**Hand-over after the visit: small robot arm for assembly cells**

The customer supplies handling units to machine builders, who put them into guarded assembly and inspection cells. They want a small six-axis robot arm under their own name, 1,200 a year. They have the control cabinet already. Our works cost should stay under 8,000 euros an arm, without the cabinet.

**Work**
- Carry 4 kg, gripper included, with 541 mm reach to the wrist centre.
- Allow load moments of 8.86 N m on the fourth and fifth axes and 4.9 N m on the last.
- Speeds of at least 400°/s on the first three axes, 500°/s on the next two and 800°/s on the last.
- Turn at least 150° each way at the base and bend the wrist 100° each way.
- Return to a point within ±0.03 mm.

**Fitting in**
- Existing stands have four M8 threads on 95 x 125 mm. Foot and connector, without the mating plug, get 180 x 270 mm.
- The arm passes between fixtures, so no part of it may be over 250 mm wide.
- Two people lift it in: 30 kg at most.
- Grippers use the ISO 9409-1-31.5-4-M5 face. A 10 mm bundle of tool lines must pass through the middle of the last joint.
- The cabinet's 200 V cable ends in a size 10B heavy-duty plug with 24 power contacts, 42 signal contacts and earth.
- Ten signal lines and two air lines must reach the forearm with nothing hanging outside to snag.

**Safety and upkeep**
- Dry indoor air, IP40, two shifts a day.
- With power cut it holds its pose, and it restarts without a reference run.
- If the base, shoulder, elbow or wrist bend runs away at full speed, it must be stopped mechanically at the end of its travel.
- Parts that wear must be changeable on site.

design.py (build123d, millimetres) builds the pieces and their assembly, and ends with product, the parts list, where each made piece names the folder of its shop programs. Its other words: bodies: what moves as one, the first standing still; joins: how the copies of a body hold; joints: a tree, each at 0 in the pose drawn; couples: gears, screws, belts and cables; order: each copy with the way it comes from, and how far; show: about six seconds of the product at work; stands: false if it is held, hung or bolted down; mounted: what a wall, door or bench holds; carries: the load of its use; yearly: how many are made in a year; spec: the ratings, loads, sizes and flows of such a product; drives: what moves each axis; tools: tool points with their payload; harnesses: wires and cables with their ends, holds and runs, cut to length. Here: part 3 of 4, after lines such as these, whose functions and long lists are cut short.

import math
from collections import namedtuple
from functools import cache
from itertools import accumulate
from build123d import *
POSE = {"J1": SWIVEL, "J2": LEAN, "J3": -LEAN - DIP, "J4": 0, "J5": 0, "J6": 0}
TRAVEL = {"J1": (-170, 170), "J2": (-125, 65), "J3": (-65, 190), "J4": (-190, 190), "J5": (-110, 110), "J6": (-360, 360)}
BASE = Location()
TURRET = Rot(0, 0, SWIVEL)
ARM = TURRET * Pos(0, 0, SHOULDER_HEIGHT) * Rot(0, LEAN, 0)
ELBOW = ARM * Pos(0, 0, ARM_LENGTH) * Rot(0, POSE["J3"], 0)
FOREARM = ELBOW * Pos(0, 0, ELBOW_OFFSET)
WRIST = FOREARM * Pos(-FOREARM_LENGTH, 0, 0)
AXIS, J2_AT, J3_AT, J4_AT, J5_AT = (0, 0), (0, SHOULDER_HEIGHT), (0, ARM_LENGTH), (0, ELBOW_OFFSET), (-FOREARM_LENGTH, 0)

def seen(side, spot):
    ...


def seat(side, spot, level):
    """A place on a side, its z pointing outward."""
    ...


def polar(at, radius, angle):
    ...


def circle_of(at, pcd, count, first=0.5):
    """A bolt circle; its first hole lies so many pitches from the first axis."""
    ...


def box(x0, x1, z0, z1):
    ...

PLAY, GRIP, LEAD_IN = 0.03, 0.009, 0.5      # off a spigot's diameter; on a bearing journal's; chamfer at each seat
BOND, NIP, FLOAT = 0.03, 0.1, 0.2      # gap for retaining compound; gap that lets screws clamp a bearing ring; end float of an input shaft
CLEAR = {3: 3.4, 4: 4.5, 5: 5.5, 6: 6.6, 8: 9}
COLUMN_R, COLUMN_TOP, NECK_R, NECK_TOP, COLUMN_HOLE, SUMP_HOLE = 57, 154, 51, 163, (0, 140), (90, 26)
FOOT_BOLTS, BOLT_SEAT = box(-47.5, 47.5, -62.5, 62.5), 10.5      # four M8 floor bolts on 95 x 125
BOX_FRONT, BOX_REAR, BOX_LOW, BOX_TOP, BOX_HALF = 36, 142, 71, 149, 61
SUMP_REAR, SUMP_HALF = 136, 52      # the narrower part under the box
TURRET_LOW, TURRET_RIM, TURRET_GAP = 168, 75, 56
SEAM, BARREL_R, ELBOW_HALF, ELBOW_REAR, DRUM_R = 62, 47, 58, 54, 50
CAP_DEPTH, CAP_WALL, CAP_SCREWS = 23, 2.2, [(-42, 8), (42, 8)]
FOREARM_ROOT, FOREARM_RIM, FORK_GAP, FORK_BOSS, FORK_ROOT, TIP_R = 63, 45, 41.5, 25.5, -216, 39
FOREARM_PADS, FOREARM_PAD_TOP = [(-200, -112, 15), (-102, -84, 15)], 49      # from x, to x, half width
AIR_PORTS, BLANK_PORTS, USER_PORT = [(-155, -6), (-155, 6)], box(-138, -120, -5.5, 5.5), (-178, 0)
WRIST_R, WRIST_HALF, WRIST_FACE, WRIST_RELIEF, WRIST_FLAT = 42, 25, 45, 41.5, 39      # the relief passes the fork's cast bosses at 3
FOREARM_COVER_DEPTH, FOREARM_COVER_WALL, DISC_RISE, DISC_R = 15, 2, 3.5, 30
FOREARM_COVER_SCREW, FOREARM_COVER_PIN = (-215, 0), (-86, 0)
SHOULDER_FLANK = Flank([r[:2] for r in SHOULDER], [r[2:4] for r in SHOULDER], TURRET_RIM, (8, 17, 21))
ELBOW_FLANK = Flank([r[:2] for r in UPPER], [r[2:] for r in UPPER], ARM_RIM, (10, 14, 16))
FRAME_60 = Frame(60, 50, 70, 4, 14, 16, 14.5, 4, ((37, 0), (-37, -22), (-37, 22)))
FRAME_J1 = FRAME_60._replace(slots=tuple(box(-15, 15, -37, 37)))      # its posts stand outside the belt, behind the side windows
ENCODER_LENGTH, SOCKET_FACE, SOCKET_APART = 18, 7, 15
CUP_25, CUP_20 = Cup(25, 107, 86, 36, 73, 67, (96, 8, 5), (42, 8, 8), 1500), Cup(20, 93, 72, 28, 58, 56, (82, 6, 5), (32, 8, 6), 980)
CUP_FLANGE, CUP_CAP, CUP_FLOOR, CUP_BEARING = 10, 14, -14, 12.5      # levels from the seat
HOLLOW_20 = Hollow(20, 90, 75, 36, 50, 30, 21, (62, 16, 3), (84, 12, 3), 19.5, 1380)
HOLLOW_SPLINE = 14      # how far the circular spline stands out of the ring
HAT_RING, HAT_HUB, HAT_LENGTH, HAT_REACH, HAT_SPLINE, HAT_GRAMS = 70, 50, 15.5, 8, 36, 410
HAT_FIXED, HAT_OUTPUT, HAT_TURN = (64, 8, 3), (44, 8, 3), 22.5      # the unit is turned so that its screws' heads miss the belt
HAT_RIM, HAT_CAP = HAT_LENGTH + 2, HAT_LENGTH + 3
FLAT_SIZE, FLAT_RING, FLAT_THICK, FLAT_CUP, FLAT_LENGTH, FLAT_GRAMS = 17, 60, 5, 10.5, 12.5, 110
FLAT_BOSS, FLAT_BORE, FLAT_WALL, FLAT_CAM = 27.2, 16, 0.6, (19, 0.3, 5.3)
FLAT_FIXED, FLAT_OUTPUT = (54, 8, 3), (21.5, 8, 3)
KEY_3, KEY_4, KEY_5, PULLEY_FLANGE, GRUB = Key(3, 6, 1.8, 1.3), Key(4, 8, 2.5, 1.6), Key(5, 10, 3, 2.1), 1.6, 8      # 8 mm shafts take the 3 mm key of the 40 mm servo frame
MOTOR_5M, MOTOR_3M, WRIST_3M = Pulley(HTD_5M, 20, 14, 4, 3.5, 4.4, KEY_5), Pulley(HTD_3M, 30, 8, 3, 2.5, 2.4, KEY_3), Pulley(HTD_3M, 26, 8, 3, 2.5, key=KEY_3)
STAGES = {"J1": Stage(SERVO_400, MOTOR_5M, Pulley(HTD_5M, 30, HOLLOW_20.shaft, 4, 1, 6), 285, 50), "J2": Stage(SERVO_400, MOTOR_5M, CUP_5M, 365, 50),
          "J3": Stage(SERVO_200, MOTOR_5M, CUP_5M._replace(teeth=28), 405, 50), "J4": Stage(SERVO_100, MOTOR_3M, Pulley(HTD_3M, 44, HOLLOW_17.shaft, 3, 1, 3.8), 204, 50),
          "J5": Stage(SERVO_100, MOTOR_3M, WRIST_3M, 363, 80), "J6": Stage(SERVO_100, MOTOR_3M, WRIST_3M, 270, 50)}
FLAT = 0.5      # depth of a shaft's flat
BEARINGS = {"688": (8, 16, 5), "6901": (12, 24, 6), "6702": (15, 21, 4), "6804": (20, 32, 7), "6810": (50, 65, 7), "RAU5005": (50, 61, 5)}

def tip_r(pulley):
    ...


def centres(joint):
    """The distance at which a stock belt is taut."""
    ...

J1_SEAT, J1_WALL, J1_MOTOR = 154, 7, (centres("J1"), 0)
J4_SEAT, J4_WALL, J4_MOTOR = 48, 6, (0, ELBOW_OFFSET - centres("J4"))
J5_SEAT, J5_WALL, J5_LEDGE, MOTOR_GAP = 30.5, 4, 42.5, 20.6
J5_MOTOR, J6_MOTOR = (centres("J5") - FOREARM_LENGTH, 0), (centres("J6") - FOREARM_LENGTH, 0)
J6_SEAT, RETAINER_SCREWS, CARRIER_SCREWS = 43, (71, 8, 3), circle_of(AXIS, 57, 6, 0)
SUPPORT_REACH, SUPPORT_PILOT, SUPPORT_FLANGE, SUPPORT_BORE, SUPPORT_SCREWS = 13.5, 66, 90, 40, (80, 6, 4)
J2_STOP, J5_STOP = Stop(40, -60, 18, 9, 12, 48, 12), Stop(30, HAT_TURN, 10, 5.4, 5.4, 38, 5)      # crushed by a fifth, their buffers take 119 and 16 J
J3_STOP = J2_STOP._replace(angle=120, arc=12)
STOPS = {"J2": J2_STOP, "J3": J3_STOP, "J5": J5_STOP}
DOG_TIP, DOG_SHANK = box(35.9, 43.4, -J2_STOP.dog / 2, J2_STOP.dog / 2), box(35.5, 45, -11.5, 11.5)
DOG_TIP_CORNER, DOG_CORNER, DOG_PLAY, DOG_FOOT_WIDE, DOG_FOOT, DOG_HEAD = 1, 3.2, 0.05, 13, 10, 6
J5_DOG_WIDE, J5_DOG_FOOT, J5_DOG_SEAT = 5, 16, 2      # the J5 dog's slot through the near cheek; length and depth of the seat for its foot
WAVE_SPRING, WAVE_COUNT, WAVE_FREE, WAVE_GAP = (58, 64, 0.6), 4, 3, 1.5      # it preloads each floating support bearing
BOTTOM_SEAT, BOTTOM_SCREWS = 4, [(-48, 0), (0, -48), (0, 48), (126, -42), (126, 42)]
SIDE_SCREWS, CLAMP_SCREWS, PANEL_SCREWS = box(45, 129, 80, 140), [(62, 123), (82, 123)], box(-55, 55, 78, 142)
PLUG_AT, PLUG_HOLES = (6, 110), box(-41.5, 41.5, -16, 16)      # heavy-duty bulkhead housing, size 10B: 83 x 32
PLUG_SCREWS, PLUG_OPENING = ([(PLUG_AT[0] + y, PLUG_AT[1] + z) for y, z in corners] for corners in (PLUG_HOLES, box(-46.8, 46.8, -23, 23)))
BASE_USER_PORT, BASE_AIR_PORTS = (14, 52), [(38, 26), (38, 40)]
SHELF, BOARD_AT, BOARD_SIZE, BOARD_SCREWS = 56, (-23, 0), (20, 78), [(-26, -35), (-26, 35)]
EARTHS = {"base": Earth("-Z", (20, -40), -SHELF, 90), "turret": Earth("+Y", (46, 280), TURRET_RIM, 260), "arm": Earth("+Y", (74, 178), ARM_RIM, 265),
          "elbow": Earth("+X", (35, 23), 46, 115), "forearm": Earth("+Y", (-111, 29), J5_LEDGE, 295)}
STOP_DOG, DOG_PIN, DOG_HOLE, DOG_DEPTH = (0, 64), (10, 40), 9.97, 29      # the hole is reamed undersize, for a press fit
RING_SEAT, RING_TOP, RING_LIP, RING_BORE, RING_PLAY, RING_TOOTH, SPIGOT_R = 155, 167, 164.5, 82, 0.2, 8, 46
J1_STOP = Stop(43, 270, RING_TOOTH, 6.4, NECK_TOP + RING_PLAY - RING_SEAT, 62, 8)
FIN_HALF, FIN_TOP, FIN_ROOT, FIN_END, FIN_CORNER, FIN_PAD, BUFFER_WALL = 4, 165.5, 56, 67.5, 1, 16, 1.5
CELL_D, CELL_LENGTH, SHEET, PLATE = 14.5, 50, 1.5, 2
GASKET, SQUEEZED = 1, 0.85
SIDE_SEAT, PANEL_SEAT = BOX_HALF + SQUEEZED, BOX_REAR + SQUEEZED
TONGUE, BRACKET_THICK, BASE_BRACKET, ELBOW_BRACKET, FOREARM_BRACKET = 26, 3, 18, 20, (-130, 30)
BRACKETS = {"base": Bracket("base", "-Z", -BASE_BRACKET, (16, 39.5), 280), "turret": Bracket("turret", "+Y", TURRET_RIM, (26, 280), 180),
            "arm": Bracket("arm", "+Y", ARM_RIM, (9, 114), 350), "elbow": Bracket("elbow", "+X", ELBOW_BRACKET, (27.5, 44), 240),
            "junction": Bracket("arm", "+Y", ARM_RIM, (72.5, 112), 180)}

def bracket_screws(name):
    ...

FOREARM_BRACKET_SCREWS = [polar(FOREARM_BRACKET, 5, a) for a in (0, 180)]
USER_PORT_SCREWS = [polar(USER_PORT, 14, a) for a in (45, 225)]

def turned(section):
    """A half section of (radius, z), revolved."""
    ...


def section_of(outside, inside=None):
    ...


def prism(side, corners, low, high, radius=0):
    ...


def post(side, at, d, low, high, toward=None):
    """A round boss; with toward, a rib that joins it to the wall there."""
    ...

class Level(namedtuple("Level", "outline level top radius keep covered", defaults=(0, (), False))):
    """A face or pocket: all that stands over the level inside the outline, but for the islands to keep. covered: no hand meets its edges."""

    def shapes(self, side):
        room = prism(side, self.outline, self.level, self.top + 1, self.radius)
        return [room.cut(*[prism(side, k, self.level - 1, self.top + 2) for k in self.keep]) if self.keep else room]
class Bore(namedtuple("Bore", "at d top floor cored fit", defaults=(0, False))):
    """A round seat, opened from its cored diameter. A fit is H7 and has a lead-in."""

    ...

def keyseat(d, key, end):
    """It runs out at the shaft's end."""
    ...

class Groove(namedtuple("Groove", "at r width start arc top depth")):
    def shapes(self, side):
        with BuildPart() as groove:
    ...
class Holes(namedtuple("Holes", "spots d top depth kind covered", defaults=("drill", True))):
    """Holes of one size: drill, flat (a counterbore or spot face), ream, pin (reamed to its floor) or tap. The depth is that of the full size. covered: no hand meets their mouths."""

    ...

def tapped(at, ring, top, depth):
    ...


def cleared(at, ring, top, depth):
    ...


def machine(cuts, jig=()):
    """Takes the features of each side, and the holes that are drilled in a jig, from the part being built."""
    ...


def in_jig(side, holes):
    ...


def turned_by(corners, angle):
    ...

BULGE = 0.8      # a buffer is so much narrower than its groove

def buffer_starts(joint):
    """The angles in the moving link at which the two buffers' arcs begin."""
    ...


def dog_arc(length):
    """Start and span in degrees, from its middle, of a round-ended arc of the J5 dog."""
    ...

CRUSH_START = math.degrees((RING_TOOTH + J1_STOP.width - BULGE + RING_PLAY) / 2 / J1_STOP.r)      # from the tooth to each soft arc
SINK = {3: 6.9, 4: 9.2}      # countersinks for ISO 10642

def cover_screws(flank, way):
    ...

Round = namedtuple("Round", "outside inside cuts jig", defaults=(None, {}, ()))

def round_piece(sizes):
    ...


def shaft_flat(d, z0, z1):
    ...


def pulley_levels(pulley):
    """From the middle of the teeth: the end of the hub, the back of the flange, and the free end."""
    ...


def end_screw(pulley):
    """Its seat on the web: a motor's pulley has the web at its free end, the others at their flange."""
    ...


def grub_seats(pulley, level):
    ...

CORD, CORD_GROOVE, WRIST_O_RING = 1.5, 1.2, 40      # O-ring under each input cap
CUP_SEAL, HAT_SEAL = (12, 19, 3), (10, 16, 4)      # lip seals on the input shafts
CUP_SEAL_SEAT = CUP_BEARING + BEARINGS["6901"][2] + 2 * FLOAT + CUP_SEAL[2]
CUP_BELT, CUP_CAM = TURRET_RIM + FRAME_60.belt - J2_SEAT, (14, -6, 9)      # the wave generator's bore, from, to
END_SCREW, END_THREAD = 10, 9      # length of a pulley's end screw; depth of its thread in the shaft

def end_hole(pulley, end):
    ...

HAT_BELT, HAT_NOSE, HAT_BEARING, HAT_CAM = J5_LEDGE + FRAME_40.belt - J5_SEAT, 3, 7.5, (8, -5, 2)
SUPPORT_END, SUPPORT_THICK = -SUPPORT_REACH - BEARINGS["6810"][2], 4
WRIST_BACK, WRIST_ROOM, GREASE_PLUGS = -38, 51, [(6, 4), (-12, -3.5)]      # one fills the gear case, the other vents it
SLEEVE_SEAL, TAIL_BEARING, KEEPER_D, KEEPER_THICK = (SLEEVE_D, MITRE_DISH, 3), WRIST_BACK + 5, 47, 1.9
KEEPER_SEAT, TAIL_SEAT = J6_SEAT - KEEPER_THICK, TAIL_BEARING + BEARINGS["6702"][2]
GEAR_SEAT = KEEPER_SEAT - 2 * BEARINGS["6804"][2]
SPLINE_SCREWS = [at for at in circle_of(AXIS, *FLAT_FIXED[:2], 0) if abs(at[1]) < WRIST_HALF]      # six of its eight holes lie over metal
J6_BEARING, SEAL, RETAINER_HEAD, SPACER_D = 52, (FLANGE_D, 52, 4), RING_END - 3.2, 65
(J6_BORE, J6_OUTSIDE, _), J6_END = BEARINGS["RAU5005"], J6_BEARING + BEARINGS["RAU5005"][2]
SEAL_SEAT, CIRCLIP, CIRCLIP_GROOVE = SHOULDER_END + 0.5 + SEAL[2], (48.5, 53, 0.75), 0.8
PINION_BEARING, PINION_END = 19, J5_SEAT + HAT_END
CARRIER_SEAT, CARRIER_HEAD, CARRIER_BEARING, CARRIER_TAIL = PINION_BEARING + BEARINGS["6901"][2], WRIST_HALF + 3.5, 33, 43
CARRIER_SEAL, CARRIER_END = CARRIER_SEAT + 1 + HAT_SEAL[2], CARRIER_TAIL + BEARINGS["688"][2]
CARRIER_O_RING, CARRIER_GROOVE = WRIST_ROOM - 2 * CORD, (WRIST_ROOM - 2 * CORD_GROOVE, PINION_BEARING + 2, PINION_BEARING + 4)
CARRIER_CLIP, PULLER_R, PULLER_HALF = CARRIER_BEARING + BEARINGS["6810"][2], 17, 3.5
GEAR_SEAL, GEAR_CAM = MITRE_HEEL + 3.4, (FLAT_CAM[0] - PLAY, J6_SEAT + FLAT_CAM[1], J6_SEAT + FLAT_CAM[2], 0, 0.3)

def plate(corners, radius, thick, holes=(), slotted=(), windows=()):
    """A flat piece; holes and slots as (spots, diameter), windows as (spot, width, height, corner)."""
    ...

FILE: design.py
def make_cable_bracket():
    """A tongue that ends in a bridge for the harness's tie."""
    side = [(-4.5, -9.5), (4.5, -9.5), (4.5, -4), (TONGUE - 9.5, -4), (TONGUE - 9.5, -9), (TONGUE + 2.5, -9)]
    return plate(side + [(x, -y) for x, y in side[::-1]], 2.2, BRACKET_THICK, [([(0, -5), (0, 5)], CLEAR[3])], windows=[((TONGUE - 4.2, 0), 4.6, 12, 1)])


def bent(path, low, high):
    """A strip along a path of (y, z) in the middle of the sheet, from x = low to high, bent at one thickness."""
    with BuildPart() as strip:
        with BuildSketch(Plane.YZ.offset(low)):
            with BuildLine():
                FilletPolyline(*path, radius=1.5 * SHEET)
            trace(line_width=SHEET)
        extrude(amount=high - low, dir=(1, 0, 0))
    return strip.part


FOREARM_BRACKET_PATH, FOREARM_BRACKET_HALF = [(4, SHEET / 2), (-7.5, SHEET / 2), (-7.5, -J5_LEDGE - 3)], 9
FOREARM_BRACKET_HOLES, FOREARM_BRACKET_SLOT = [(-5, 0), (5, 0)], (8, 4, 8)      # the tie's slot: width, length, distance from the tip


def make_forearm_bracket():
    with BuildPart() as bracket:
        add(bent(FOREARM_BRACKET_PATH, -FOREARM_BRACKET_HALF, FOREARM_BRACKET_HALF))
        with Locations(*FOREARM_BRACKET_HOLES):
            Cylinder(CLEAR[3] / 2, 4 * SHEET, mode=Mode.SUBTRACT)
        with Locations((0, FOREARM_BRACKET_PATH[-1][0], FOREARM_BRACKET_PATH[-1][1] + FOREARM_BRACKET_SLOT[2])):
            Box(FOREARM_BRACKET_SLOT[0], 4 * SHEET, FOREARM_BRACKET_SLOT[1], mode=Mode.SUBTRACT)
    return bracket.part


# The junction bracket's flange has a bridge for a tie. Its leg reaches into the lower arm, and has windows for two plug pairs and holes for two hose unions.
JUNCTION_PATH, JUNCTION_TIE = [(-9.5, SHEET / 2), (12, SHEET / 2), (12, -14)], 21
JUNCTION_EAR, JUNCTION_NECK, JUNCTION_LEG = box(-4.5, 6, -9.5, 9.5), (6, JUNCTION_TIE + 2.5), box(3.5, 45.5, -55, JUNCTION_PATH[-1][1])
JUNCTION_HOLES, JUNCTION_SLOT, UNIONS = [(0, -5), (0, 5)], ((JUNCTION_TIE - 4.2, 0), 4.6, 8, 1), [(29.5, -24), (19.5, -24)]
JUNCTION_WINDOWS = [((24.5, -47), 31.7, 7.7, 0.3), ((24.5, -35), 34.8, 5.8, 0.3)]
JUNCTION_FACE = Pos(0, JUNCTION_PATH[-1][0] + SHEET / 2, 0) * Rot(90, 0, 0)


def make_junction_bracket():
    with BuildPart() as bracket:
        add([bent(JUNCTION_PATH, *JUNCTION_NECK), plate(JUNCTION_EAR, 0, SHEET, [(JUNCTION_HOLES, CLEAR[3])]),
             plate(JUNCTION_LEG, 0, SHEET, [(UNIONS, CLEAR[4])], windows=JUNCTION_WINDOWS).moved(JUNCTION_FACE)])
        with BuildSketch(), Locations(JUNCTION_SLOT[0]):
            RectangleRounded(*JUNCTION_SLOT[1:])
        extrude(amount=SHEET, mode=Mode.SUBTRACT)
    return bracket.part


# The clamp's flange lies on the side plate; its back, lip and two end tabs shut the cells in.
CELLS = [(81, 108.5), (81, 108.5 - CELL_D - 0.1)]
CLAMP_BACK, CLAMP_MIDDLE, CLAMP_TAB = CELL_D + SHEET / 2, (CELLS[0][0], (CELLS[0][1] + CELLS[1][1]) / 2), 9
CLAMP_PATH, CLAMP_ENDS = [(128, SHEET / 2), (116.6, SHEET / 2), (116.6, CLAMP_BACK), (85.8, CLAMP_BACK), (85.8, 6)], (58, 104)
CLAMP_ACROSS = [(way * (CELL_LENGTH / 2 + 0.5 + SHEET / 2), z) for way, z in ((-1, 6), (-1, CLAMP_BACK), (1, CLAMP_BACK), (1, 6))]
CLINCH_SHANK = 4.2      # self-clinching nut M3
CLAMP_JIG = in_jig("+Z", Holes(CLAMP_SCREWS, CLINCH_SHANK, 0, SHEET + 1.5))


def make_battery_clamp():
    with BuildPart() as clamp:
        add([bent(CLAMP_PATH, *CLAMP_ENDS), bent(CLAMP_ACROSS, -CLAMP_TAB / 2, CLAMP_TAB / 2).moved(Pos(*CLAMP_MIDDLE) * Rot(0, 0, 90))])
        mirror(about=Plane.XY, mode=Mode.REPLACE)
        machine({}, CLAMP_JIG)
    return clamp.part


TOOTH_ANGLE = math.degrees((RING_TOOTH + J1_STOP.width) / 2 / J1_STOP.r)
STOP_RING_CUTS = {"+Z": [Level(box(-FIN_PAD - 4, FIN_PAD + 4, -FIN_END - 8, -FIN_ROOT), FIN_TOP, RING_TOP, 5.5), Bore(AXIS, HOLLOW_20.ring + 2, RING_TOP, RING_LIP, RING_BORE)],
                  "-Z": [Groove(AXIS, J1_STOP.r, J1_STOP.width, J1_STOP.angle + TOOTH_ANGLE, 360 - 2 * TOOTH_ANGLE, -RING_SEAT, J1_STOP.depth)]}
RING_SCREW, RING_SCREW_LENGTH = (0, (RING_SEAT + NECK_TOP) / 2), 5      # it keeps the ring from rattling
STOP_RING_JIG = in_jig("+X", Holes([RING_SCREW], 4, NECK_R, 7, "tap"))


def stop_ring_blank():
    with BuildPart() as blank:
        with BuildSketch(Plane.XY.offset(RING_SEAT)) as plan:
            Circle(NECK_R)
            Polygon(*box(-FIN_PAD, FIN_PAD, -FIN_ROOT, 0), align=None)
            Polygon(*box(-FIN_HALF, FIN_HALF, -FIN_END, 0), align=None)
            fillet([v for v in plan.vertices() if v.Y < -1], FIN_CORNER)
            Circle(RING_BORE / 2, mode=Mode.SUBTRACT)
        extrude(amount=RING_TOP - RING_SEAT)
    return blank.part


def make_stop_ring():
    with BuildPart() as ring:
        add(stop_ring_blank())
        machine(STOP_RING_CUTS, STOP_RING_JIG)
    return ring.part


STOP_FIN, CAP_MOUTH = box(-FIN_HALF, FIN_HALF, RING_SEAT, FIN_TOP), FIN_ROOT + FIN_CORNER


def make_j1_buffer():
    """A cap of 90 Shore A, bonded over the fin."""
    with BuildPart() as cap:
        add(prism("+Z", box(-FIN_HALF - BUFFER_WALL, FIN_HALF + BUFFER_WALL, RING_SEAT - BUFFER_WALL, FIN_TOP + BUFFER_WALL), CAP_MOUTH, FIN_END + BUFFER_WALL, BUFFER_WALL))
        fillet(cap.edges().group_by(Axis.Z)[-1], 1)
        add(prism("+Z", STOP_FIN, CAP_MOUTH, FIN_END), mode=Mode.SUBTRACT)
    return cap.part


def arc_slot(r, start, arc, width):
    return SlotArc(Edge.make_three_point_arc(*[polar(AXIS, r, start + arc * k / 2) for k in range(3)]), width)


def buffer(stop, square=False):
    """An arc that lies in a stop groove; square: its first end is flat, for a dog to meet."""
    half = (stop.width - BULGE) / 2
    with BuildPart() as pad:
        with BuildSketch() as plan:
            lead = math.degrees((stop.dog / 2 + half) / stop.r)
            add(arc_slot(stop.r, -lead * square, stop.arc + lead * square, 2 * half))
            if square:
                Polygon(*turned_by(box(0, 2 * stop.r, -stop.dog / 2, stop.dog / 2), -lead), align=None, mode=Mode.SUBTRACT)
        extrude(plan.sketch, amount=stop.thick, dir=(0, 0, 1))
    return pad.part


def make_crush_arc():
    return buffer(J1_STOP)


def make_arm_buffer():
    return buffer(J2_STOP, True)


def make_elbow_buffer():
    return buffer(J3_STOP, True)


def make_wrist_buffer():
    return buffer(J5_STOP, True)

# Levels from the support hub's seat
DOG_SHOULDER, DOG_END, DOG_TOP = 1 - SUPPORT_REACH, 0.5 - SUPPORT_REACH - J2_STOP.depth, SUPPORT_THICK + DOG_FOOT
DOG_SPAN = 360 / SUPPORT_SCREWS[1]
DOG_SCREWS = [polar(AXIS, SUPPORT_SCREWS[0] / 2, way * DOG_SPAN / 2) for way in (-1, 1)]
DOG_HOLES = [Holes(DOG_SCREWS, 7.5, DOG_TOP, DOG_FOOT - DOG_HEAD, "flat"), Holes(DOG_SCREWS, CLEAR[4], SUPPORT_THICK + DOG_HEAD, DOG_HEAD + 0.5)]


def make_stop_dog():
    with BuildPart() as dog:
        with BuildSketch(Plane.XY.offset(SUPPORT_THICK)) as foot:
            add(arc_slot(SUPPORT_SCREWS[0] / 2, -DOG_SPAN / 2, DOG_SPAN, DOG_FOOT_WIDE))
        extrude(foot.sketch, amount=DOG_FOOT, dir=(0, 0, 1))
        add([prism("+Z", DOG_SHANK, DOG_SHOULDER, SUPPORT_THICK, DOG_CORNER), prism("+Z", DOG_TIP, DOG_END, DOG_SHOULDER, DOG_TIP_CORNER)])
        machine({"+Z": DOG_HOLES})
    return dog.part


# Length, bottom and top of the J5 dog's tongue and foot, from the J5 unit's seat
J5_DOG_STEPS = [(J5_STOP.dog, WRIST_HALF - J5_STOP.depth + 0.5 - J5_SEAT, -J5_DOG_SEAT), (J5_DOG_FOOT, -J5_DOG_SEAT, -2 * DOG_PLAY)]


def make_wrist_stop_dog():
    """The J5 unit's ring traps its foot, which keeps the tongue from tipping; with the unit off it lifts out and frees the wrist."""
    with BuildPart() as dog:
        for length, bottom, top in J5_DOG_STEPS:
            with BuildSketch(Plane.XY.offset(bottom)) as plan:
                add(arc_slot(J5_STOP.r, *dog_arc(length), J5_DOG_WIDE - DOG_PLAY))
            extrude(plan.sketch, amount=top - bottom, dir=(0, 0, 1))
    return dog.part


BOARD_THICK, BOARD_CORNER = 1.6, 3


def make_battery_board():
    (x, y), (wide, long) = BOARD_AT, BOARD_SIZE
    return plate(box(-wide / 2, wide / 2, -long / 2, long / 2), BOARD_CORNER, BOARD_THICK, [([(x - u, v - y) for u, v in BOARD_SCREWS], 3.2)])


# ================================================================ bought parts
def servo_levels(servo):
    """Where the stator ends and the brake begins, and where the encoder begins."""
    return ENCODER_LENGTH + 30 - servo.length, ENCODER_LENGTH - servo.length


def servo_case(frame, low, high, bores):
    with BuildPart() as case:
        with BuildSketch(Plane.XY.offset(low)):
            Rectangle(frame.square, frame.square)
            with PolarLocations(frame.pcd / 2 + 4, 4, 45):
                Circle(frame.screw + 4.3, mode=Mode.SUBTRACT)
        extrude(amount=high - low)
        add(turned(section_of(bores)), mode=Mode.SUBTRACT)
    return case.part


def make_servo_stator(servo):
    frame, (brake, _) = servo.frame, servo_levels(servo)
    flange = frame.screw + 2
    with BuildPart() as stator:
        add(prism("+Z", box(*[way * frame.square / 2 for way in (-1, 1, -1, 1)]), -flange, 0, frame.screw + 1))
        add(post("+Z", AXIS, frame.pilot, 0, 2.5))
        machine({"+Z": [cleared(AXIS, (frame.pcd, 4, frame.screw), 0, flange), Holes([AXIS], frame.shaft + 0.06, 2.5, 12)]})
        add(servo_case(frame, brake, -flange, [(frame.square / 2 + 1, brake, -flange)]))
    return stator.part


def make_servo_brake(servo):
    brake, encoder = servo_levels(servo)
    return servo_case(servo.frame, encoder, brake, [(servo.frame.shaft + 0.06, encoder, brake)])


def make_servo_encoder(servo):
    low, high = -servo.length, servo_levels(servo)[1]
    with BuildPart() as cap:
        add(turned(section_of([(servo.frame.square - 10, low, high, 1, 0)])))
        add(prism("+Z", box(SOCKET_FACE - 3, 40, -40, 40), low, high), mode=Mode.SUBTRACT)
        add([prism("+X", box(y - 6, y + 6, low + 4.5, high - 4.5), -2, SOCKET_FACE) for y in (-SOCKET_APART / 2, SOCKET_APART / 2)])
    return cap.part


def make_servo_rotor(servo):
    frame, (brake, encoder) = servo.frame, servo_levels(servo)
    front, pulley = -frame.screw - 2.1, MOTOR_5M if frame is FRAME_60 else MOTOR_3M
    return round_piece(Round([(frame.shaft, encoder + 0.1, brake + 0.1), (frame.square / 2, brake + 0.1, front), (frame.shaft, front, 3), (frame.shaft - PLAY, 3, frame.reach, 0, 0.4)],
                             None, {"+X": [keyseat(frame.shaft, pulley.key, frame.reach)]}, end_hole(pulley, frame.reach)))


def pitch_d(size):
    """A strain-wave gear's size is its pitch diameter in tenths of an inch."""
    return round(size * 2.54)


def make_cup_spline(cup):
    d = pitch_d(cup.size) + 1
    return round_piece(Round([(cup.body - PLAY, 3 - cup.reach, 0, LEAD_IN, 0), (cup.flange, 0, CUP_FLANGE), (cup.spigot - PLAY, CUP_FLANGE, CUP_FLANGE + 2)],
                             [(cup.hub + 0.05, 3 - cup.reach, CUP_FLOOR), (d, CUP_FLOOR, CUP_FLANGE + 2)], {"+Z": [cleared(AXIS, cup.fixed, CUP_FLANGE, CUP_FLANGE)]}))


def make_cup_output(cup):
    d, (_, outside, wide) = pitch_d(cup.size) + 0.9, BEARINGS["688"]
    return round_piece(Round([(cup.hub - PLAY, -cup.reach, CUP_FLOOR - 0.1, 0.4, 0), (d, CUP_FLOOR - 0.1, CUP_CAM[2])],
                             [(0, -cup.reach, CUP_FLOOR - wide - 1), (outside - 3, CUP_FLOOR - wide - 1, CUP_FLOOR - wide), (outside, CUP_FLOOR - wide, CUP_FLOOR), (d - 1.4, CUP_FLOOR, CUP_CAM[2])],
                             {"-Z": [tapped(AXIS, cup.output, cup.reach, 1.5 * cup.output[2] + 1.5)]}))


def wave_generator(d, cam, flat_end):
    """The cam with its thin bearing; its bore has a flat."""
    bore, low, high = cam
    with BuildPart() as wave:
        add(turned(section_of([(bore + 8, low, high - 6.5), (d, high - 6.5, high)], [cam])))
        add(prism("+Z", box(bore / 2 - FLAT + 0.02, bore / 2 + 1, -4, 4), low, flat_end))
    return wave.part


def make_cup_wave(cup):
    return wave_generator(pitch_d(cup.size) - 0.6, CUP_CAM, CUP_CAM[1] + 9.5)


def make_hat_wave():
    return wave_generator(HAT_SPLINE - 1.1, HAT_CAM, HAT_CAM[1] + 3.8)


def make_hat_ring():
    return round_piece(Round([(HAT_SPLINE - 0.1, HAT_CAM[1], HAT_LENGTH - 2), (HAT_HUB + 0.06, HAT_LENGTH - 2, 0), (HAT_RING - PLAY, 0, HAT_LENGTH, 0.3, 0)],
                             [(HAT_SPLINE - 1, HAT_CAM[1], HAT_LENGTH)], {"+Z": [cleared(AXIS, HAT_FIXED, HAT_LENGTH, HAT_LENGTH)]}))


def make_hat_output():
    return round_piece(Round([(HAT_HUB - PLAY, -HAT_REACH, HAT_LENGTH - 2.1, 0.3, 0)], [(HAT_SPLINE, -HAT_REACH, HAT_LENGTH - 2.1)], {"-Z": [tapped(AXIS, HAT_OUTPUT, HAT_REACH, 8)]}))


def make_flat_spline():
    return round_piece(Round([(FLAT_RING - PLAY, 0, FLAT_THICK, 0.3, 0.3)], [(pitch_d(FLAT_SIZE) + 1, 0, FLAT_THICK)],
                             {"+Z": [Holes(circle_of(AXIS, *FLAT_FIXED[:2], 0), CLEAR[3], FLAT_THICK, FLAT_THICK + 0.5)]}))


def make_flat_output():
    d, floor = pitch_d(FLAT_SIZE) + 0.9, FLAT_CUP - FLAT_WALL
    return round_piece(Round([(d, FLAT_CAM[1], FLAT_CUP), (FLAT_BOSS - PLAY, FLAT_CUP, FLAT_LENGTH, 0, 0.3)], [(d - 2 * FLAT_WALL, FLAT_CAM[1], floor), (FLAT_BORE, floor, FLAT_LENGTH)],
                             {"+Z": [cleared(AXIS, FLAT_OUTPUT, FLAT_LENGTH, FLAT_LENGTH - floor)]}))


def make_flat_wave():
    bore, low, high = FLAT_CAM
    with BuildPart() as wave:
        add(turned(section_of([(pitch_d(FLAT_SIZE) + 0.8 - 2 * FLAT_WALL, low, high)], [FLAT_CAM])))
        add(prism("+Z", box(bore / 2 - FLAT + 0.02, bore / 2 + 1, -4, 4), low, high))
    return wave.part


def make_retaining_ring():
    bore, outside, thick = CIRCLIP
    with BuildPart() as ring:
        add(turned(section_of([(outside, -thick, 0)], [(bore, -thick, 0)])))
        add(prism("+Z", box(0, outside, -2, 2), -thick, 0), mode=Mode.SUBTRACT)
    return ring.part


def make_hollow_spline(hollow):
    d = pitch_d(hollow.size) + 1
    return round_piece(Round([(hollow.spline, 6 - hollow.length, 0), (hollow.pilot - PLAY, 0, 5, 0, LEAD_IN)], [(d, 6 - hollow.length, -3), (hollow.shaft + 0.06, -3, 5)],
                             {"+Z": [tapped(AXIS, hollow.fixed, 0, 7)]}))


def make_hollow_output(hollow):
    d, low, back = pitch_d(hollow.size) + 0.9, -hollow.length, 5.9 - hollow.length
    return round_piece(Round([(hollow.ring - PLAY, low, -HOLLOW_SPLINE, LEAD_IN, 0), (hollow.spline + 0.06, -HOLLOW_SPLINE, back), (d, back, -4)],
                             [(hollow.bore + 1, low, low + 1), (hollow.shaft + 0.06, low + 1, back), (d - 1.2, back, -4)],
                             {"-Z": [cleared(AXIS, hollow.output, hollow.length, hollow.length - HOLLOW_SPLINE)]}))


def make_hollow_wave(hollow, pulley):
    low, high = 1.1 - hollow.length, hollow.belt + pulley_levels(pulley)[2] - pulley.web
    return round_piece(Round([(hollow.shaft, low, -11), (pitch_d(hollow.size) - 0.4, -11, -4), (hollow.shaft, -4, 6), (hollow.shaft - PLAY, 6, high, 0, 0.4)], [(hollow.bore, low, high)],
                             {side: [shaft_flat(hollow.shaft, 6.5, hollow.belt - 3.5)] for side in ("+X", "+Y")}))


def make_belt(joint):
    """Round the driven pulley at the origin and the motor's on +x; its teeth are drawn on the free spans."""
    stage = STAGES[joint]
    belt, big, small, apart = stage.driver.belt, round(tip_r(stage.driven), 2), round(tip_r(stage.driver), 2), centres(joint)
    angle = math.degrees(math.acos((big - small) / apart))
    with BuildPart() as band:
        with BuildSketch():
            for grow, mode in ((belt.back, Mode.ADD), (0, Mode.SUBTRACT)):
                with BuildLine():
                    one = ThreePointArc(*[polar(AXIS, big + grow, a) for a in (angle, 180, -angle)])
                    two = ThreePointArc(*[polar((apart, 0), small + grow, a) for a in (-angle, 0, angle)])
                    Line(one @ 1, two @ 0)
                    Line(two @ 1, one @ 0)
                make_face(mode=mode)
            for way in (1, -1):
                spots = [polar(polar(AXIS, big - belt.depth / 2 + 0.4, way * angle), k * belt.pitch, way * (angle - 90)) for k in range(3, int(apart / belt.pitch) - 1)]
                with Locations(*spots):
                    Circle(belt.root - 0.15)
        extrude(amount=belt.width / 2, both=True)
    return band.part


def make_bearing_ring(kind, outer):
    bore, outside, wide = BEARINGS[kind]
    race, edge = bore + 0.32 * (outside - bore) + 2 * PLAY * outer, wide / 4 - PLAY * outer
    raceway = [(race, 0, edge), (race + 0.3 * (outside - bore), edge, wide - edge), (race, wide - edge, wide)] if bore > 20 else [(race, 0, wide)]
    return turned(section_of([(outside, 0, wide, 0.3, 0.3)], raceway) if outer else section_of(raceway, [(bore, 0, wide, 0.3, 0.3)]))


def make_seal(sizes):
    bore, outside, wide = sizes
    return turned([(outside / 2 + 0.1, 0), (outside / 2 + 0.1, wide), (bore / 2 + 0.8, wide), (bore / 2 - 0.15, 1), (bore / 2 + 0.9, 0.6), (bore / 2 + 1.7, wide - 1), (outside / 2 - 1, wide - 1), (outside / 2 - 1, 0)])


def make_wave_spring():
    """Drawn a tenth into each face that it presses."""
    inside, outside, thick = WAVE_SPRING
    middle = (WAVE_GAP - thick) / 2
    edges = [Edge.make_spline([(*polar(AXIS, d / 2, a), middle + (middle + 0.1) * math.cos(math.radians(WAVE_COUNT * a))) for a in range(0, 360, 15)], periodic=True) for d in (inside, outside)]
    return Solid.extrude(Face.make_surface_from_curves(*edges), (0, 0, thick))


def make_key(key):
    return prism("+Z", box(0, key.wide, -key.wide / 2, key.wide / 2), -key.long, 0, 0.2)


def make_clinch_nut():
    return turned(section_of([(CLINCH_SHANK, -0.9, 0), (6.3, 0, 1.5)], [(3, -0.9, 1.5)]))


def make_spring_washer():
    return turned(section_of([(9, 0, 0.5)], [(4.3, 0, 0.5)]))


def make_o_ring(bore):
    with BuildPart() as ring:
        Torus((bore + CORD) / 2, CORD / 2)
    return ring.part


def make_fastener(name):
    """ISO 4762, 7380, 10642 and 4026 screws, ISO 4032 nuts, ISO 2338 and 8734 pins."""
    standard, size = name.split()
    d, length = (*map(int, size.lstrip("M").split("x")), 0)[:2]
    if standard in ("ISO2338", "ISO8734"):
        return turned(section_of([(d, 0, length, 0.1 * d, 0.1 * d)]))
    if standard == "ISO4032":
        return prism("+Z", circle_of(AXIS, 2.02 * d, 6), 0, 0.8 * d).cut(post("+Z", AXIS, d, 0, d))
    head, top, key = {"ISO4762": ([({3: 5.5, 4: 7, 5: 8.5, 6: 10, 8: 13}[d], 0, d, 0, 0.1 * d)], d, {3: 2.5, 8: 6}.get(d, d - 1)), "ISO7380": ([(1.9 * d, 0, 0.55 * d, 0, 0.42 * d)], 0.55 * d, (d + 1) / 2),
                      "ISO10642": ([(2.24 * d, -0.62 * d, 0.001, 0.62 * d, 0)], 0.001, (d + 1) / 2), "ISO4026": ([], 0, 0.5 * d)}[standard]
    with BuildPart() as screw:
        add(turned([*dict.fromkeys((round(r, 2), round(z, 2)) for r, z in section_of([(d, -length, head[0][1] if head else 0, 0.12 * d, 0), *head]))]))
        add(prism("+Z", circle_of(AXIS, key / math.cos(math.pi / 6), 6), top - 0.45 * d, top), mode=Mode.SUBTRACT)
    return screw.part


def make_floor_bolt():
    """The length that goes into the stand is left off"""
    return make_fastener("ISO4762 M8x25").split(Plane.XY.offset(-BOLT_SEAT))


def make_robot_connector():
    with BuildPart() as housing:
        add(plate(box(-46.5, 46.5, -21.5, 21.5), 4, 3, [(PLUG_HOLES, CLEAR[4])]))
        add(prism("+Z", box(-36.5, 36.5, -21.5, 21.5), 3, 27, 4))
        add(prism("+Z", box(-33.5, 33.5, -18.5, 18.5), 6, 27, 2), mode=Mode.SUBTRACT)
        add(prism("+Z", box(-28, 28, -15, 15), -4, 25, 2))
        add([prism("+X", box(-14, 25, 12, 19), x, x + 1.5, 3) for x in (-38, 36.5)] + [prism("+X", box(23, 27, 11, 20), -38, 38, 1.5)])
        with Locations((0, 0, 25)), GridLocations(4.2, 5, 12, 5):
            Box(2, 2, 10, mode=Mode.SUBTRACT)
    return housing.part


def make_base_socket():
    with BuildPart() as socket:
        add(turned(section_of([(16, -8, 0, 0.6, 0), (12, 0, 14, 0, 0.5)], [(0, -8, 6), (9.5, 6, 14)])))
        add(prism("+Z", circle_of(AXIS, 21, 6), 0, 4))
    return socket.part


def make_user_socket():
    """A square-flanged socket under its dust cap, whose tab points forward."""
    with BuildPart() as socket:
        add(plate(box(-13, 13, -13, 13), 3, 2, [([polar(AXIS, 14, a) for a in (45, 225)], CLEAR[3])]))
        add(turned(section_of([(13.6, -6, 0), (17, 0, 6), (21, 6, 16, 0, 2)])))
        add(prism("+Z", box(-25, -6, -5, 5), 6, 9, 3))
    return socket.part


AIR_STUD, AIR_BARB = 6, 5


def make_air_fitting(through=True):
    """A push-in socket outside; inside, a barb for the hose's 2 mm bore, which passes through the tapped hole."""
    tip = -AIR_STUD - AIR_BARB
    with BuildPart() as fitting:
        add(turned(section_of([*[(2.6, tip, tip + 2, 0.3, 0), (2.2, tip + 2, -AIR_STUD)] * through, (5, -AIR_STUD, 0, 0.5, 0), (7, 0, 6 if through else 2, 0, 0.5)])))
        add(prism("+Z", circle_of(AXIS, 8.1, 6, 0), 0, 3))
        add(turned(section_of([(1.5, tip, 1), (4, 1, 6)])) if through else prism("+Z", circle_of(AXIS, 3.5, 6), 1, 3), mode=Mode.SUBTRACT)
    return fitting.part


UNION_HEAD = 2


def make_hose_union():
    """A barb at each end of an M4 stud with a hexagon."""
    low, high = -AIR_STUD - AIR_BARB, UNION_HEAD + AIR_BARB
    with BuildPart() as union:
        add(turned(section_of([(2.6, low, low + 2, 0.3, 0), (2.2, low + 2, -AIR_STUD), (4, -AIR_STUD, 0, 0.4, 0), (2.2, 0, high - 2), (2.6, high - 2, high, 0, 0.3)])))
        add(prism("+Z", circle_of(AXIS, 8.1, 6), 0, UNION_HEAD))
        add(post("+Z", AXIS, 1.5, low, high), mode=Mode.SUBTRACT)
    return union.part


def make_cell():
    return turned(section_of([(CELL_D, -CELL_LENGTH / 2, CELL_LENGTH / 2, 0.6, 0.6)]))


# ================================================================ copies and the order of assembly
# Cap screws are grade 12.9. The covers' screws have a nylon patch and the earth screws a spring washer; all others are set with medium threadlocker.
# Anaerobic flange sealant shuts the wrist's grease joints that have no O-ring: the bearing spacer's face and rim, and the J5 unit's output face and screw heads
Copy = namedtuple("Copy", "piece body place")
COPIES, ORDER, JOINS, JOINTS, COUPLES, MOTORS, THREADS = {}, [], [], [], [], {}, {}
LINKS = {"base": BASE, "turret": TURRET, "arm": ARM, "elbow": ELBOW, "forearm": FOREARM, "wrist": WRIST, "flange": WRIST}
FLIP, NOSE = Rot(180, 0, 0), WRIST * Rot(0, -90, 0)


def point(place, *at):
    return [round(v, 4) for v in (place * Pos(*at or (0, 0, 0))).position]


def way_of(place, *along):
    return [round(v, 6) for v in (place * Pos(*along or (0, 0, 1))).position - place.position]


def places(piece):
    return [c.place for c in COPIES.values() if c.piece == piece]


def copy(piece, body, place):
    name = f"{piece}-{len(places(piece)) + 1}"
    COPIES[name] = Copy(piece, body, place)
    return name


def put(names, place, *along, travel=260):
    """A step in which these copies come from the place's +z, or from another way in it."""
    return {"put": [names] if isinstance(names, str) else names, "from": way_of(place, *along), "travel": travel}


def up(place, z):
    return place * Pos(0, 0, z)


def screws(piece, body, place, spots):
    return put([copy(piece, body, place * Pos(*spot)) for spot in spots], place)


def ring_of_screws(body, place, ring, length):
    return screws(f"Screw M{ring[2]}x{length}", body, place, circle_of(AXIS, *ring[:2]))


def side_screws(piece, body, side, spots, level):
    return screws(piece, body, LINKS[body] * seat(side, AXIS, level), [seen(side, spot) for spot in spots])


def bearing(kind, place, shaft, housing):
    rings = [copy(f"Bearing {kind} {ring}", COPIES[on].body, place) for ring, on in (("inner", shaft), ("outer", housing))]
    JOINS.append([rings[0], shaft, "press"])      # on a ground journal, k5 to m5
    return rings


def hinge(name, on, moves, place, *along, **more):
    JOINTS.append({"name": name, "type": "hinge", "on": on, "moves": moves, "at": point(place), "axis": way_of(place, *along), **more})


def main_joint(joint, on, moves, place, *along):
    hinge(joint, on, moves, place, *along, range=[end - POSE[joint] for end in TRAVEL[joint]])


def sunk(place, d):
    """A countersunk screw's head lies a little under the face."""
    return up(place, (2.24 * d - SINK[d]) / 2)


def pulley_steps(piece, pulley, shaft, place):
    """The pulley at that place on its shaft, and the steps that fit it."""
    _, body, along = COPIES[shaft]
    wheel, key = copy(piece, body, place), pulley.key
    if not key:
        JOINS.append([wheel, shaft, "glue"])
        return wheel, [put(wheel, along), *[screws(f"Set screw M{pulley.screw}x{GRUB}", body, place * at, [AXIS]) for at in grub_seats(pulley, pulley.bore / 2 - FLAT + GRUB)]]
    head = place * end_screw(pulley)
    seated = along * Pos(pulley.bore / 2 - key.seat, 0, (head.position - along.position).length - pulley.web - 0.05)
    return wheel, [put(copy(f"Key {key.wide}x{key.long}", body, seated), along), put(wheel, along),
                   screws(f"Countersunk screw M{pulley.screw}x{END_SCREW}", body, sunk(head, pulley.screw), [AXIS])]


def buffers(piece, joint, link, half):
    """The step that bonds both buffers into a link's stop groove, on its face at y = half; one is turned over."""
    stop, (first, last) = STOPS[joint], buffer_starts(joint)
    face = LINKS[link] * seat("-Y", AXIS, math.copysign(abs(half) - stop.depth, -half) - stop.thick * (half > 0))
    pair = [copy(piece, link, up(face, stop.thick) * Rot(0, 0, first + stop.arc) * FLIP), copy(piece, link, face * Rot(0, 0, last))]
    JOINS.extend([pad, CASTINGS[link], "glue"] for pad in pair)
    return put(pair, LINKS[link], 0, math.copysign(1, half), 0)


def belt_drive(joint, link, unit, wave, flexspline, wheel, closing, ratio, side, at, level, slot_angle, socket_angle, unit_on=None):
    """The motor on its plate, with its pulley, and the belt to the reducer's wheel. The shaft points out of that side.
    The belt is slid onto the pulley that has its flange behind; the other pulley then enters it."""
    stage, frame = STAGES[joint], FRAME_J1 if joint == "J1" else STAGES[joint].servo.frame
    face = LINKS[link] * seat(side, at, level)
    motor, behind = face * Rot(0, 0, socket_angle), joint in ("J1", "J4")
    parts = [copy(f"Servo {stage.servo.watts} W {part}", f"{joint} rotor" if part == "rotor" else link, motor) for part in ("stator", "rotor", "brake", "encoder")]
    driver, fitting = pulley_steps(f"Motor pulley {stage.driver.belt.pitch}M", stage.driver, parts[1], up(motor, frame.belt))
    THREADS[COPIES[parts[1]].piece] = ((0, 1, stage.driver.screw), frame.reach, frame.reach - END_THREAD)
    slide = face * Rot(0, 0, slot_angle)
    heads = slide * FLIP if behind else up(slide, frame.plate)
    ORDER.append({"group": f"{joint} motor", "steps": [put(copy("J1 motor plate" if joint == "J1" else f"Motor plate {frame.square}", link, slide), face), put(parts, face * FLIP),
                                                       ring_of_screws(link, up(face * FLIP, frame.screw + 2), (frame.pcd, 4, frame.screw), frame.screw + 2 + frame.plate), *fitting]})
    mounting = [put(f"@{joint} motor", heads), screws(f"Screw M{frame.screw}x{4 * frame.screw - 4}", link, heads, frame.slots)]
    start, end = COPIES[wheel].place.position, COPIES[driver].place.position
    belt = copy(f"{joint} belt", link, Plane(start, end - start, way_of(face)).location)
    ORDER.extend([put(belt, heads), *mounting] if behind else [*mounting, put(belt, heads), *closing])
    hinge(f"{joint} input", unit_on or link, f"{joint} input", unit)
    hinge(f"{joint} rotor", link, f"{joint} rotor", face * FLIP if behind else face)
    COUPLES.extend([{"follows": f"{joint} input", "drive": joint, "ratio": ratio, "between": [wave, flexspline], "unit": True},
                    {"follows": f"{joint} rotor", "drive": COPIES[wheel].body, "between": [driver, wheel], "belt": belt}])
    MOTORS[joint] = (parts, motor)


def reducer(joint, on, moves, place):
    """A unit's three parts, and the place of its output, which has turned with the joint."""
    turned_to = place * Rot(0, 0, -POSE[joint])
    return copy(f"{joint} circular spline", on, place), copy(f"{joint} flexspline", moves, turned_to), copy(f"{joint} wave generator", f"{joint} input", place), turned_to


def hollow_joint(joint, hollow, on, moves, link, place, *extra):
    """The unit is screwed to the moving link, then both to the fixed link from behind."""
    spline, output, wave, turned_to = reducer(joint, on, moves, place)
    wheel, fitting = pulley_steps(f"{joint} pulley", STAGES[joint].driven, wave, up(place, hollow.belt))
    tube, bush = copy(f"{joint} cable tube", moves, place), copy(f"{joint} tube bush", moves, place)
    JOINS.extend([[tube, link, "glue"], [bush, tube, "snap"]])
    ORDER.append({"group": moves, "steps": [put(link, place), put(tube, place), put([spline, output, wave], place),
                                            ring_of_screws(moves, up(turned_to, -HOLLOW_SPLINE), hollow.output, 28 if hollow is HOLLOW_20 else 25), *fitting, put(bush, place), *extra]})
    ORDER.extend([put(f"@{moves}", place * FLIP), ring_of_screws(on, up(place, J1_WALL if hollow is HOLLOW_20 else J4_WALL), hollow.fixed, 12)])
    THREADS[f"{joint} circular spline"] = (hollow.fixed, 0, -7)
    return on, place, wave, output, wheel, []


def cup_joint(joint, cup, on, moves, link, at, level, half, wall):
    """The link goes into the fork; the unit comes through one cheek, its output screws and the support through the other."""
    place, shaft_body = LINKS[on] * seat("-Y", at, level), f"{joint} input"
    dog = LINKS[on] * seat("+Y", at, half + SUPPORT_REACH) * Rot(0, 0, 180 - STOPS[joint].angle)
    far = dog * Rot(0, 0, J2_STOP.angle - 180)
    spline, output, wave, turned_to = reducer(joint, on, moves, place)
    shaft, cap, hub, sleeve = copy("Input shaft", shaft_body, place), copy(f"{joint} input cap", on, place), copy("Support hub", on, far), copy("Hub sleeve", on, far)
    spring = copy("Wave spring", moves, up(far, SUPPORT_END - WAVE_GAP))
    support = bearing("6810", up(far, SUPPORT_END), hub, CASTINGS[moves])
    seal = copy("Input seal", on, up(place, CUP_SEAL_SEAT - CUP_SEAL[2]))
    JOINS.extend([[wave, shaft, "glue"], [sleeve, hub, "press"], [seal, cap, "press"]])
    wheel, fitting = pulley_steps(f"{joint} pulley", STAGES[joint].driven, shaft, up(place, CUP_BELT) * FLIP)
    ORDER.extend([put(link, LINKS["arm"]), put([spline, output], place), ring_of_screws(moves, up(turned_to * FLIP, cup.reach + wall), cup.output, 2 * wall + 4),
                  {"group": f"{joint} input shaft", "steps": [put(shaft, place), put(wave, place * FLIP), put(bearing("688", up(place, CUP_FLOOR - 5), shaft, output), place * FLIP),
                                                              put(bearing("6901", up(place, CUP_BEARING), shaft, cap), place)]},
                  put(f"@{joint} input shaft", place), put(copy(f"{joint} O-ring", on, up(place, CUP_FLANGE + CORD_GROOVE / 2)), place),
                  {"group": f"{joint} input cap", "steps": [put(cap, place), put(seal, place * FLIP)]}, put(f"@{joint} input cap", place),
                  ring_of_screws(on, up(place, CUP_CAP), cup.fixed, 25 if cup is CUP_25 else 22), put(spring, far),
                  {"group": f"{joint} support", "steps": [put(hub, far), put(support, far * FLIP), put(sleeve, far)]},
                  put(f"@{joint} support", far), screws("Screw M4x12", on, up(dog, SUPPORT_THICK), circle_of(AXIS, *SUPPORT_SCREWS[:2])[1:-1]),
                  put(copy("Stop dog", on, dog), far), screws("Screw M4x20", on, up(dog, SUPPORT_THICK + DOG_HEAD), DOG_SCREWS)])
    THREADS[f"{joint} flexspline"] = (cup.output, -cup.reach, 1.5 * cup.output[2] + 1.5 - cup.reach)
    return on, place, wave, output, wheel, fitting


def hat_joint():
    """The wrist goes into the fork; the J5 unit comes through the near cheek, its output screws through the far one."""
    place, housing = FOREARM * seat("-Y", J5_AT, J5_SEAT), CASTINGS["wrist"]
    fixed = place * Rot(0, 0, HAT_TURN)
    ring, output, wave = copy("J5 flexspline", "forearm", fixed), copy("J5 circular spline", "wrist", place), copy("J5 wave generator", "J5 input", place)
    shaft, cap, seal = copy("Wrist input shaft", "J5 input", place), copy("Wrist input cap", "forearm", fixed), copy("Wrist input seal", "forearm", up(place, HAT_NOSE + FLOAT))
    pair = [bearing("688", up(place, HAT_BEARING + z), shaft, cap) for z in (5, 0)]
    stop = copy("Wrist stop dog", "forearm", place * Rot(0, 0, J5_STOP.angle))
    JOINS.extend([[wave, shaft, "glue"], [seal, cap, "press"], *[[outer, cap, "glue"] for _, outer in pair]])
    ORDER.extend([{"group": "wrist", "steps": [put(housing, NOSE), buffers("Wrist buffer", "J5", "wrist", -WRIST_HALF)]},
                  put("@wrist", NOSE), put(stop, place), put([ring, output], place), ring_of_screws("wrist", up(place * FLIP, HAT_REACH + J5_WALL), HAT_OUTPUT, 10),
                  {"group": "J5 input cap", "steps": [put(cap, place), *[put(part, place * FLIP) for part in (*pair, seal, shaft, wave)]]},
                  put(copy("Wrist O-ring", "forearm", up(place, HAT_LENGTH + CORD_GROOVE / 2)), place),
                  put("@J5 input cap", place), ring_of_screws("forearm", up(fixed, HAT_RIM), HAT_FIXED, 22)])
    THREADS["J5 circular spline"] = (HAT_OUTPUT, -HAT_REACH, 8 - HAT_REACH)
    return "forearm", place, wave, output, *pulley_steps("Wrist pulley", WRIST_3M, shaft, up(place, HAT_BELT) * FLIP)


def flange_joint():
    """Gear, reducer and flange go into the wrist from the front; the pinion in its carrier comes through the far cheek."""
    place, far, housing = up(NOSE, J6_SEAT), NOSE * seat("+Y", AXIS, 0), CASTINGS["wrist"]
    spline, output, wave, _ = reducer("J6", "wrist", "flange", place)
    gear, gear_seal = copy("Mitre gear", "J6 input", NOSE), copy("Sleeve seal", "J6 input", up(NOSE, GEAR_SEAL - SLEEVE_SEAL[2]))
    flange, sleeve, clip = copy("Tool flange", "flange", NOSE), copy("Wrist sleeve", "flange", NOSE), copy("Retaining ring", "flange", up(NOSE, J6_BEARING))
    retainer, seal = copy("Bearing retainer", "wrist", NOSE), copy("Shaft seal", "wrist", up(NOSE, SEAL_SEAT - SEAL[2]))
    pinion, carrier = copy("Mitre pinion", "J6 pinion", far), copy("Pinion carrier", "wrist", far)
    back_seal, pinion_seal = copy("Sleeve seal", "wrist", up(NOSE, TAIL_BEARING - 0.5) * FLIP), copy("Wrist input seal", "wrist", up(far, CARRIER_SEAL - HAT_SEAL[2]))
    JOINS.extend([[wave, gear, "glue"], [gear_seal, gear, "press"], [sleeve, flange, "press"], [seal, retainer, "press"], [back_seal, housing, "press"], [pinion_seal, carrier, "press"]])
    from_behind = [way_of(NOSE, 0, 0, -12), way_of(NOSE, 120, 0, 0)]
    ORDER.extend([{"group": "mitre gear", "steps": [put(gear, NOSE), put(gear_seal, NOSE * FLIP),
                                                    *[put(bearing("6804", up(NOSE, GEAR_SEAT + k * BEARINGS["6804"][2]), gear, housing), NOSE) for k in range(2)]]},
                  put("@mitre gear", NOSE), put(copy("Bearing keeper", "wrist", up(NOSE, KEEPER_SEAT)), NOSE), put(wave, NOSE), put(spline, NOSE),
                  screws("Button screw M3x12", "wrist", up(place, FLAT_THICK), SPLINE_SCREWS), put(copy("Bearing spacer", "wrist", NOSE), NOSE),
                  {"group": "flange", "steps": [put(flange, NOSE), put(sleeve, NOSE * FLIP), put(bearing("RAU5005", up(NOSE, J6_BEARING), flange, housing), NOSE * FLIP), put(clip, NOSE * FLIP),
                                                put(output, NOSE * FLIP), ring_of_screws("flange", up(place, FLAT_CUP - FLAT_WALL) * FLIP, FLAT_OUTPUT, 8)]},
                  put("@flange", NOSE), {"group": "retainer", "steps": [put(retainer, NOSE), put(seal, NOSE * FLIP)]}, put("@retainer", NOSE),
                  ring_of_screws("wrist", up(NOSE, RETAINER_HEAD), RETAINER_SCREWS, 14),
                  {"put": bearing("6702", up(NOSE, TAIL_BEARING), sleeve, housing), "path": from_behind}, {"put": [back_seal], "path": from_behind},
                  {"group": "pinion", "steps": [put(pinion, far), put(bearing("6901", up(far, PINION_BEARING), pinion, carrier), far)]},
                  {"group": "pinion carrier", "steps": [put(carrier, far), put(pinion_seal, far * FLIP), put("@pinion", far * FLIP), put(bearing("688", up(far, CARRIER_TAIL), pinion, carrier), far),
                                                        put(copy("Carrier O-ring", "wrist", up(far, sum(CARRIER_GROOVE[1:]) / 2)), far * FLIP)]},
                  put("@pinion carrier", far), screws("Screw M3x10", "wrist", up(far, CARRIER_HEAD), CARRIER_SCREWS),
                  put(bearing("6810", up(far, CARRIER_BEARING), carrier, CASTINGS["forearm"]), far), put(copy("Retaining ring", "wrist", up(far, CARRIER_CLIP) * FLIP), far),
                  screws("Set screw M5x6", "wrist", NOSE * seat("+X", AXIS, WRIST_FLAT), GREASE_PLUGS)])
    hinge("J6 pinion", "wrist", "J6 pinion", up(far, CARRIER_SEAT))
    COUPLES.append({"follows": "J6 pinion", "drive": "J6 input", "ratio": -1, "between": [pinion, gear]})
    return "forearm", place, wave, output, *pulley_steps("Wrist pulley", WRIST_3M, pinion, up(far, J5_SEAT + HAT_BELT) * FLIP)


def wrist_joints():
    bend, twist = hat_joint(), flange_joint()
    ORDER.extend([*fitted("User socket", "forearm", "+Z", FOREARM_PAD_TOP, "Button screw M3x6", USER_PORT_SCREWS, 2, USER_PORT),
                  side_screws("Air fitting", "forearm", "+Z", AIR_PORTS, FOREARM_PAD_TOP), side_screws("Port plug", "forearm", "+Z", BLANK_PORTS, FOREARM_PAD_TOP)])
    belt_drive("J5", *bend, -STAGES["J5"].ratio - 1, "-Y", J5_MOTOR, J5_LEDGE, 0, 0)
    # The J6 motor stands in the forearm, so J5 turns the flange by a fiftieth of its own angle; the couple leaves that share out
    belt_drive("J6", *twist, -STAGES["J6"].ratio, "+Y", J6_MOTOR, J5_LEDGE, 0, 90, "wrist")


def fitted(piece, link, side, level, screw, spots, thick, at=AXIS, turn=Location()):
    """A piece laid on a side of a link, and its screws."""
    place = LINKS[link] * seat(side, at, level)
    return [put(copy(piece, link, place * turn), place), side_screws(screw, link, side, spots, level + thick)]

def electrics():
    for name, (link, side, level, at, way) in list(BRACKETS.items())[:-1]:
        ORDER.extend(fitted("Cable bracket", link, side, level, "Screw M3x8", bracket_screws(name), BRACKET_THICK, at, Rot(0, 0, way if seen(side, (1, 0))[0] > 0 else 180 - way)))
    ORDER.extend(fitted("Forearm bracket", "forearm", "+Y", J5_LEDGE, "Screw M3x6", FOREARM_BRACKET_SCREWS, SHEET, FOREARM_BRACKET))
    ORDER.extend([side_screws("Air fitting", "base", "+X", BASE_AIR_PORTS, SUMP_REAR - 0.5), side_screws("Base socket", "base", "+X", [BASE_USER_PORT], SUMP_REAR - 0.5)])
    ORDER.extend(fitted("Battery board", "base", "-Z", -SHELF, "Screw M3x6", BOARD_SCREWS, BOARD_THICK, BOARD_AT))
    ORDER.extend(side_screws(piece, link, side, [at], level + over) for link, (side, at, level, _) in EARTHS.items() for piece, over in (("Spring washer", 0.8), ("Screw M4x8", 1.3)))      # over each lug
    rear = seat("+X", AXIS, PANEL_SEAT)
    ORDER.extend([{"group": "rear panel", "steps": [put(copy("Rear panel", "base", rear), rear), *fitted("Robot connector", "base", "+X", PANEL_SEAT + PLATE, "Screw M4x10", PLUG_SCREWS, 3, PLUG_AT),
                                                    side_screws("Nut M4", "base", "-X", PLUG_SCREWS, -PANEL_SEAT)]},
                  put(copy("Panel gasket", "base", up(rear, -(SQUEEZED + GASKET) / 2)), rear), put("@rear panel", rear),
                  side_screws("Screw M4x8", "base", "+X", PANEL_SCREWS, PANEL_SEAT + PLATE)])
    _, side, level, at, _ = BRACKETS["junction"]
    place = ARM * seat(side, at, level)
    leg = place * JUNCTION_FACE
    ORDER.extend([{"group": "junction", "steps": [put(copy("Junction bracket", "arm", place), place), put([copy("Hose union", "arm", leg * Pos(*spot) * FLIP) for spot in UNIONS], leg * FLIP),
                                                  screws("Nut M4", "arm", up(leg, SHEET), UNIONS)]},
                  put("@junction", place), side_screws("Screw M3x6", "arm", side, bracket_screws("junction"), level + SHEET)])


def covers():
    near = seat("-Y", AXIS, SIDE_SEAT)
    cells = [copy("Cell", "base", near * Pos(*at, -CELL_D / 2) * Rot(0, 90, 0)) for at in CELLS]
    clamp, nuts = copy("Battery clamp", "base", near), [copy("Clinch nut", "base", near * Pos(*at, -SHEET) * FLIP) for at in CLAMP_SCREWS]
    JOINS.extend([nut, clamp, "press"] for nut in nuts)
    ORDER.extend([{"group": "battery clamp", "steps": [put(clamp, near), put(nuts, near * FLIP)]},
                  {"group": "battery plate", "steps": [put(copy("Side plate", "base", near), near), *[put(cell, near * FLIP) for cell in cells], put("@battery clamp", near * FLIP),
                                                       side_screws("Button screw M3x6", "base", "-Y", CLAMP_SCREWS, SIDE_SEAT + PLATE)]},
                  put(copy("Side gasket", "base", up(near, -(SQUEEZED + GASKET) / 2)), near), put("@battery plate", near),
                  put(copy("Side gasket", "base", seat("-Y", AXIS, -BOX_HALF - (SQUEEZED + GASKET) / 2)), near * FLIP), put(copy("Far plate", "base", seat("-Y", AXIS, -SIDE_SEAT - PLATE)), near * FLIP),
                  *[side_screws("Button screw M4x8", "base", side, SIDE_SCREWS, SIDE_SEAT + PLATE) for side in ("-Y", "+Y")],
                  put(copy("Bottom plate", "base", Pos(0, 0, BOTTOM_SEAT - SHEET)), FLIP), side_screws("Button screw M4x8", "base", "-Z", BOTTOM_SCREWS, SHEET - BOTTOM_SEAT)])
    for name, link, flank in (("Shoulder", "turret", SHOULDER_FLANK), ("Elbow", "arm", ELBOW_FLANK)):
        for kind, way in (("belt", -1), ("cable", 1)):
            ORDER.append(put(copy(f"{name} {kind} cover", link, LINKS[link]), LINKS[link], 0, way, 0))
            ORDER.extend(screws("Countersunk screw M3x8", link, LINKS[link] * sunk(place, 3), [AXIS]) | {"travel": 12} for place in cover_screws(flank, way))
    for piece, side, way in (("J5 belt cover", "-Y", -1), ("J6 belt cover", "+Y", 1)):
        ORDER.append(side_screws("Pin 3x8", "forearm", side, [FOREARM_COVER_PIN], FOREARM_RIM - 4))
        JOINS.append([*ORDER[-1]["put"], CASTINGS["forearm"], "press"])
        ORDER.extend([put(copy(piece, "forearm", FOREARM), FOREARM, 0, way, 0), side_screws("Screw M3x8", "forearm", side, [FOREARM_COVER_SCREW], FOREARM_RIM + FOREARM_COVER_WALL)])
    ORDER.extend([put(copy("Elbow cap", "elbow", ELBOW), ELBOW, 1, 0, 0), side_screws("Screw M3x8", "elbow", "+X", CAP_SCREWS, ELBOW_REAR + CAP_WALL)])


CASTINGS = {link: copy(piece, link, NOSE if link == "wrist" else LINKS[link]) for link, piece in
            {"base": "Base", "turret": "Turret", "arm": "Lower arm", "elbow": "Elbow housing", "forearm": "Forearm", "wrist": "Wrist housing"}.items()}
main_joint("J1", "base", "turret", up(BASE, J1_SEAT + HOLLOW_SPLINE))
main_joint("J2", "turret", "arm", ARM, 0, 1, 0)
main_joint("J3", "arm", "elbow", ELBOW, 0, 1, 0)
main_joint("J4", "elbow", "forearm", FOREARM * seat("-X", AXIS, SEAM))
main_joint("J5", "forearm", "wrist", WRIST, 0, 1, 0)
main_joint("J6", "wrist", "flange", up(NOSE, J6_END))
CRUSH_SEAT, FIN_SEAT = Pos(0, 0, RING_SEAT) * Rot(0, 0, J1_STOP.angle), seat("-Y", AXIS, 0)
ORDER.extend([{"put": [CASTINGS["base"]]}, *[{"put": [copy("Floor bolt", "base", Pos(x, y, BOLT_SEAT))], "path": [[0, 0, 30], [0, 2 * y, 0]]} for x, y in FOOT_BOLTS],
              put([copy("Crush arc", "base", CRUSH_SEAT * Rot(0, 0, start)) for start in (CRUSH_START, -CRUSH_START - J1_STOP.arc)], BASE),
              put(copy("Stop ring", "base", BASE), BASE), side_screws(f"Set screw M4x{RING_SCREW_LENGTH}", "base", "+X", [RING_SCREW], SPIGOT_R + RING_SCREW_LENGTH),
              put(copy("J1 buffer", "base", FIN_SEAT), FIN_SEAT)])
DOG = side_screws("Stop dowel", "turret", "-Z", [STOP_DOG], -TURRET_LOW - DOG_DEPTH)
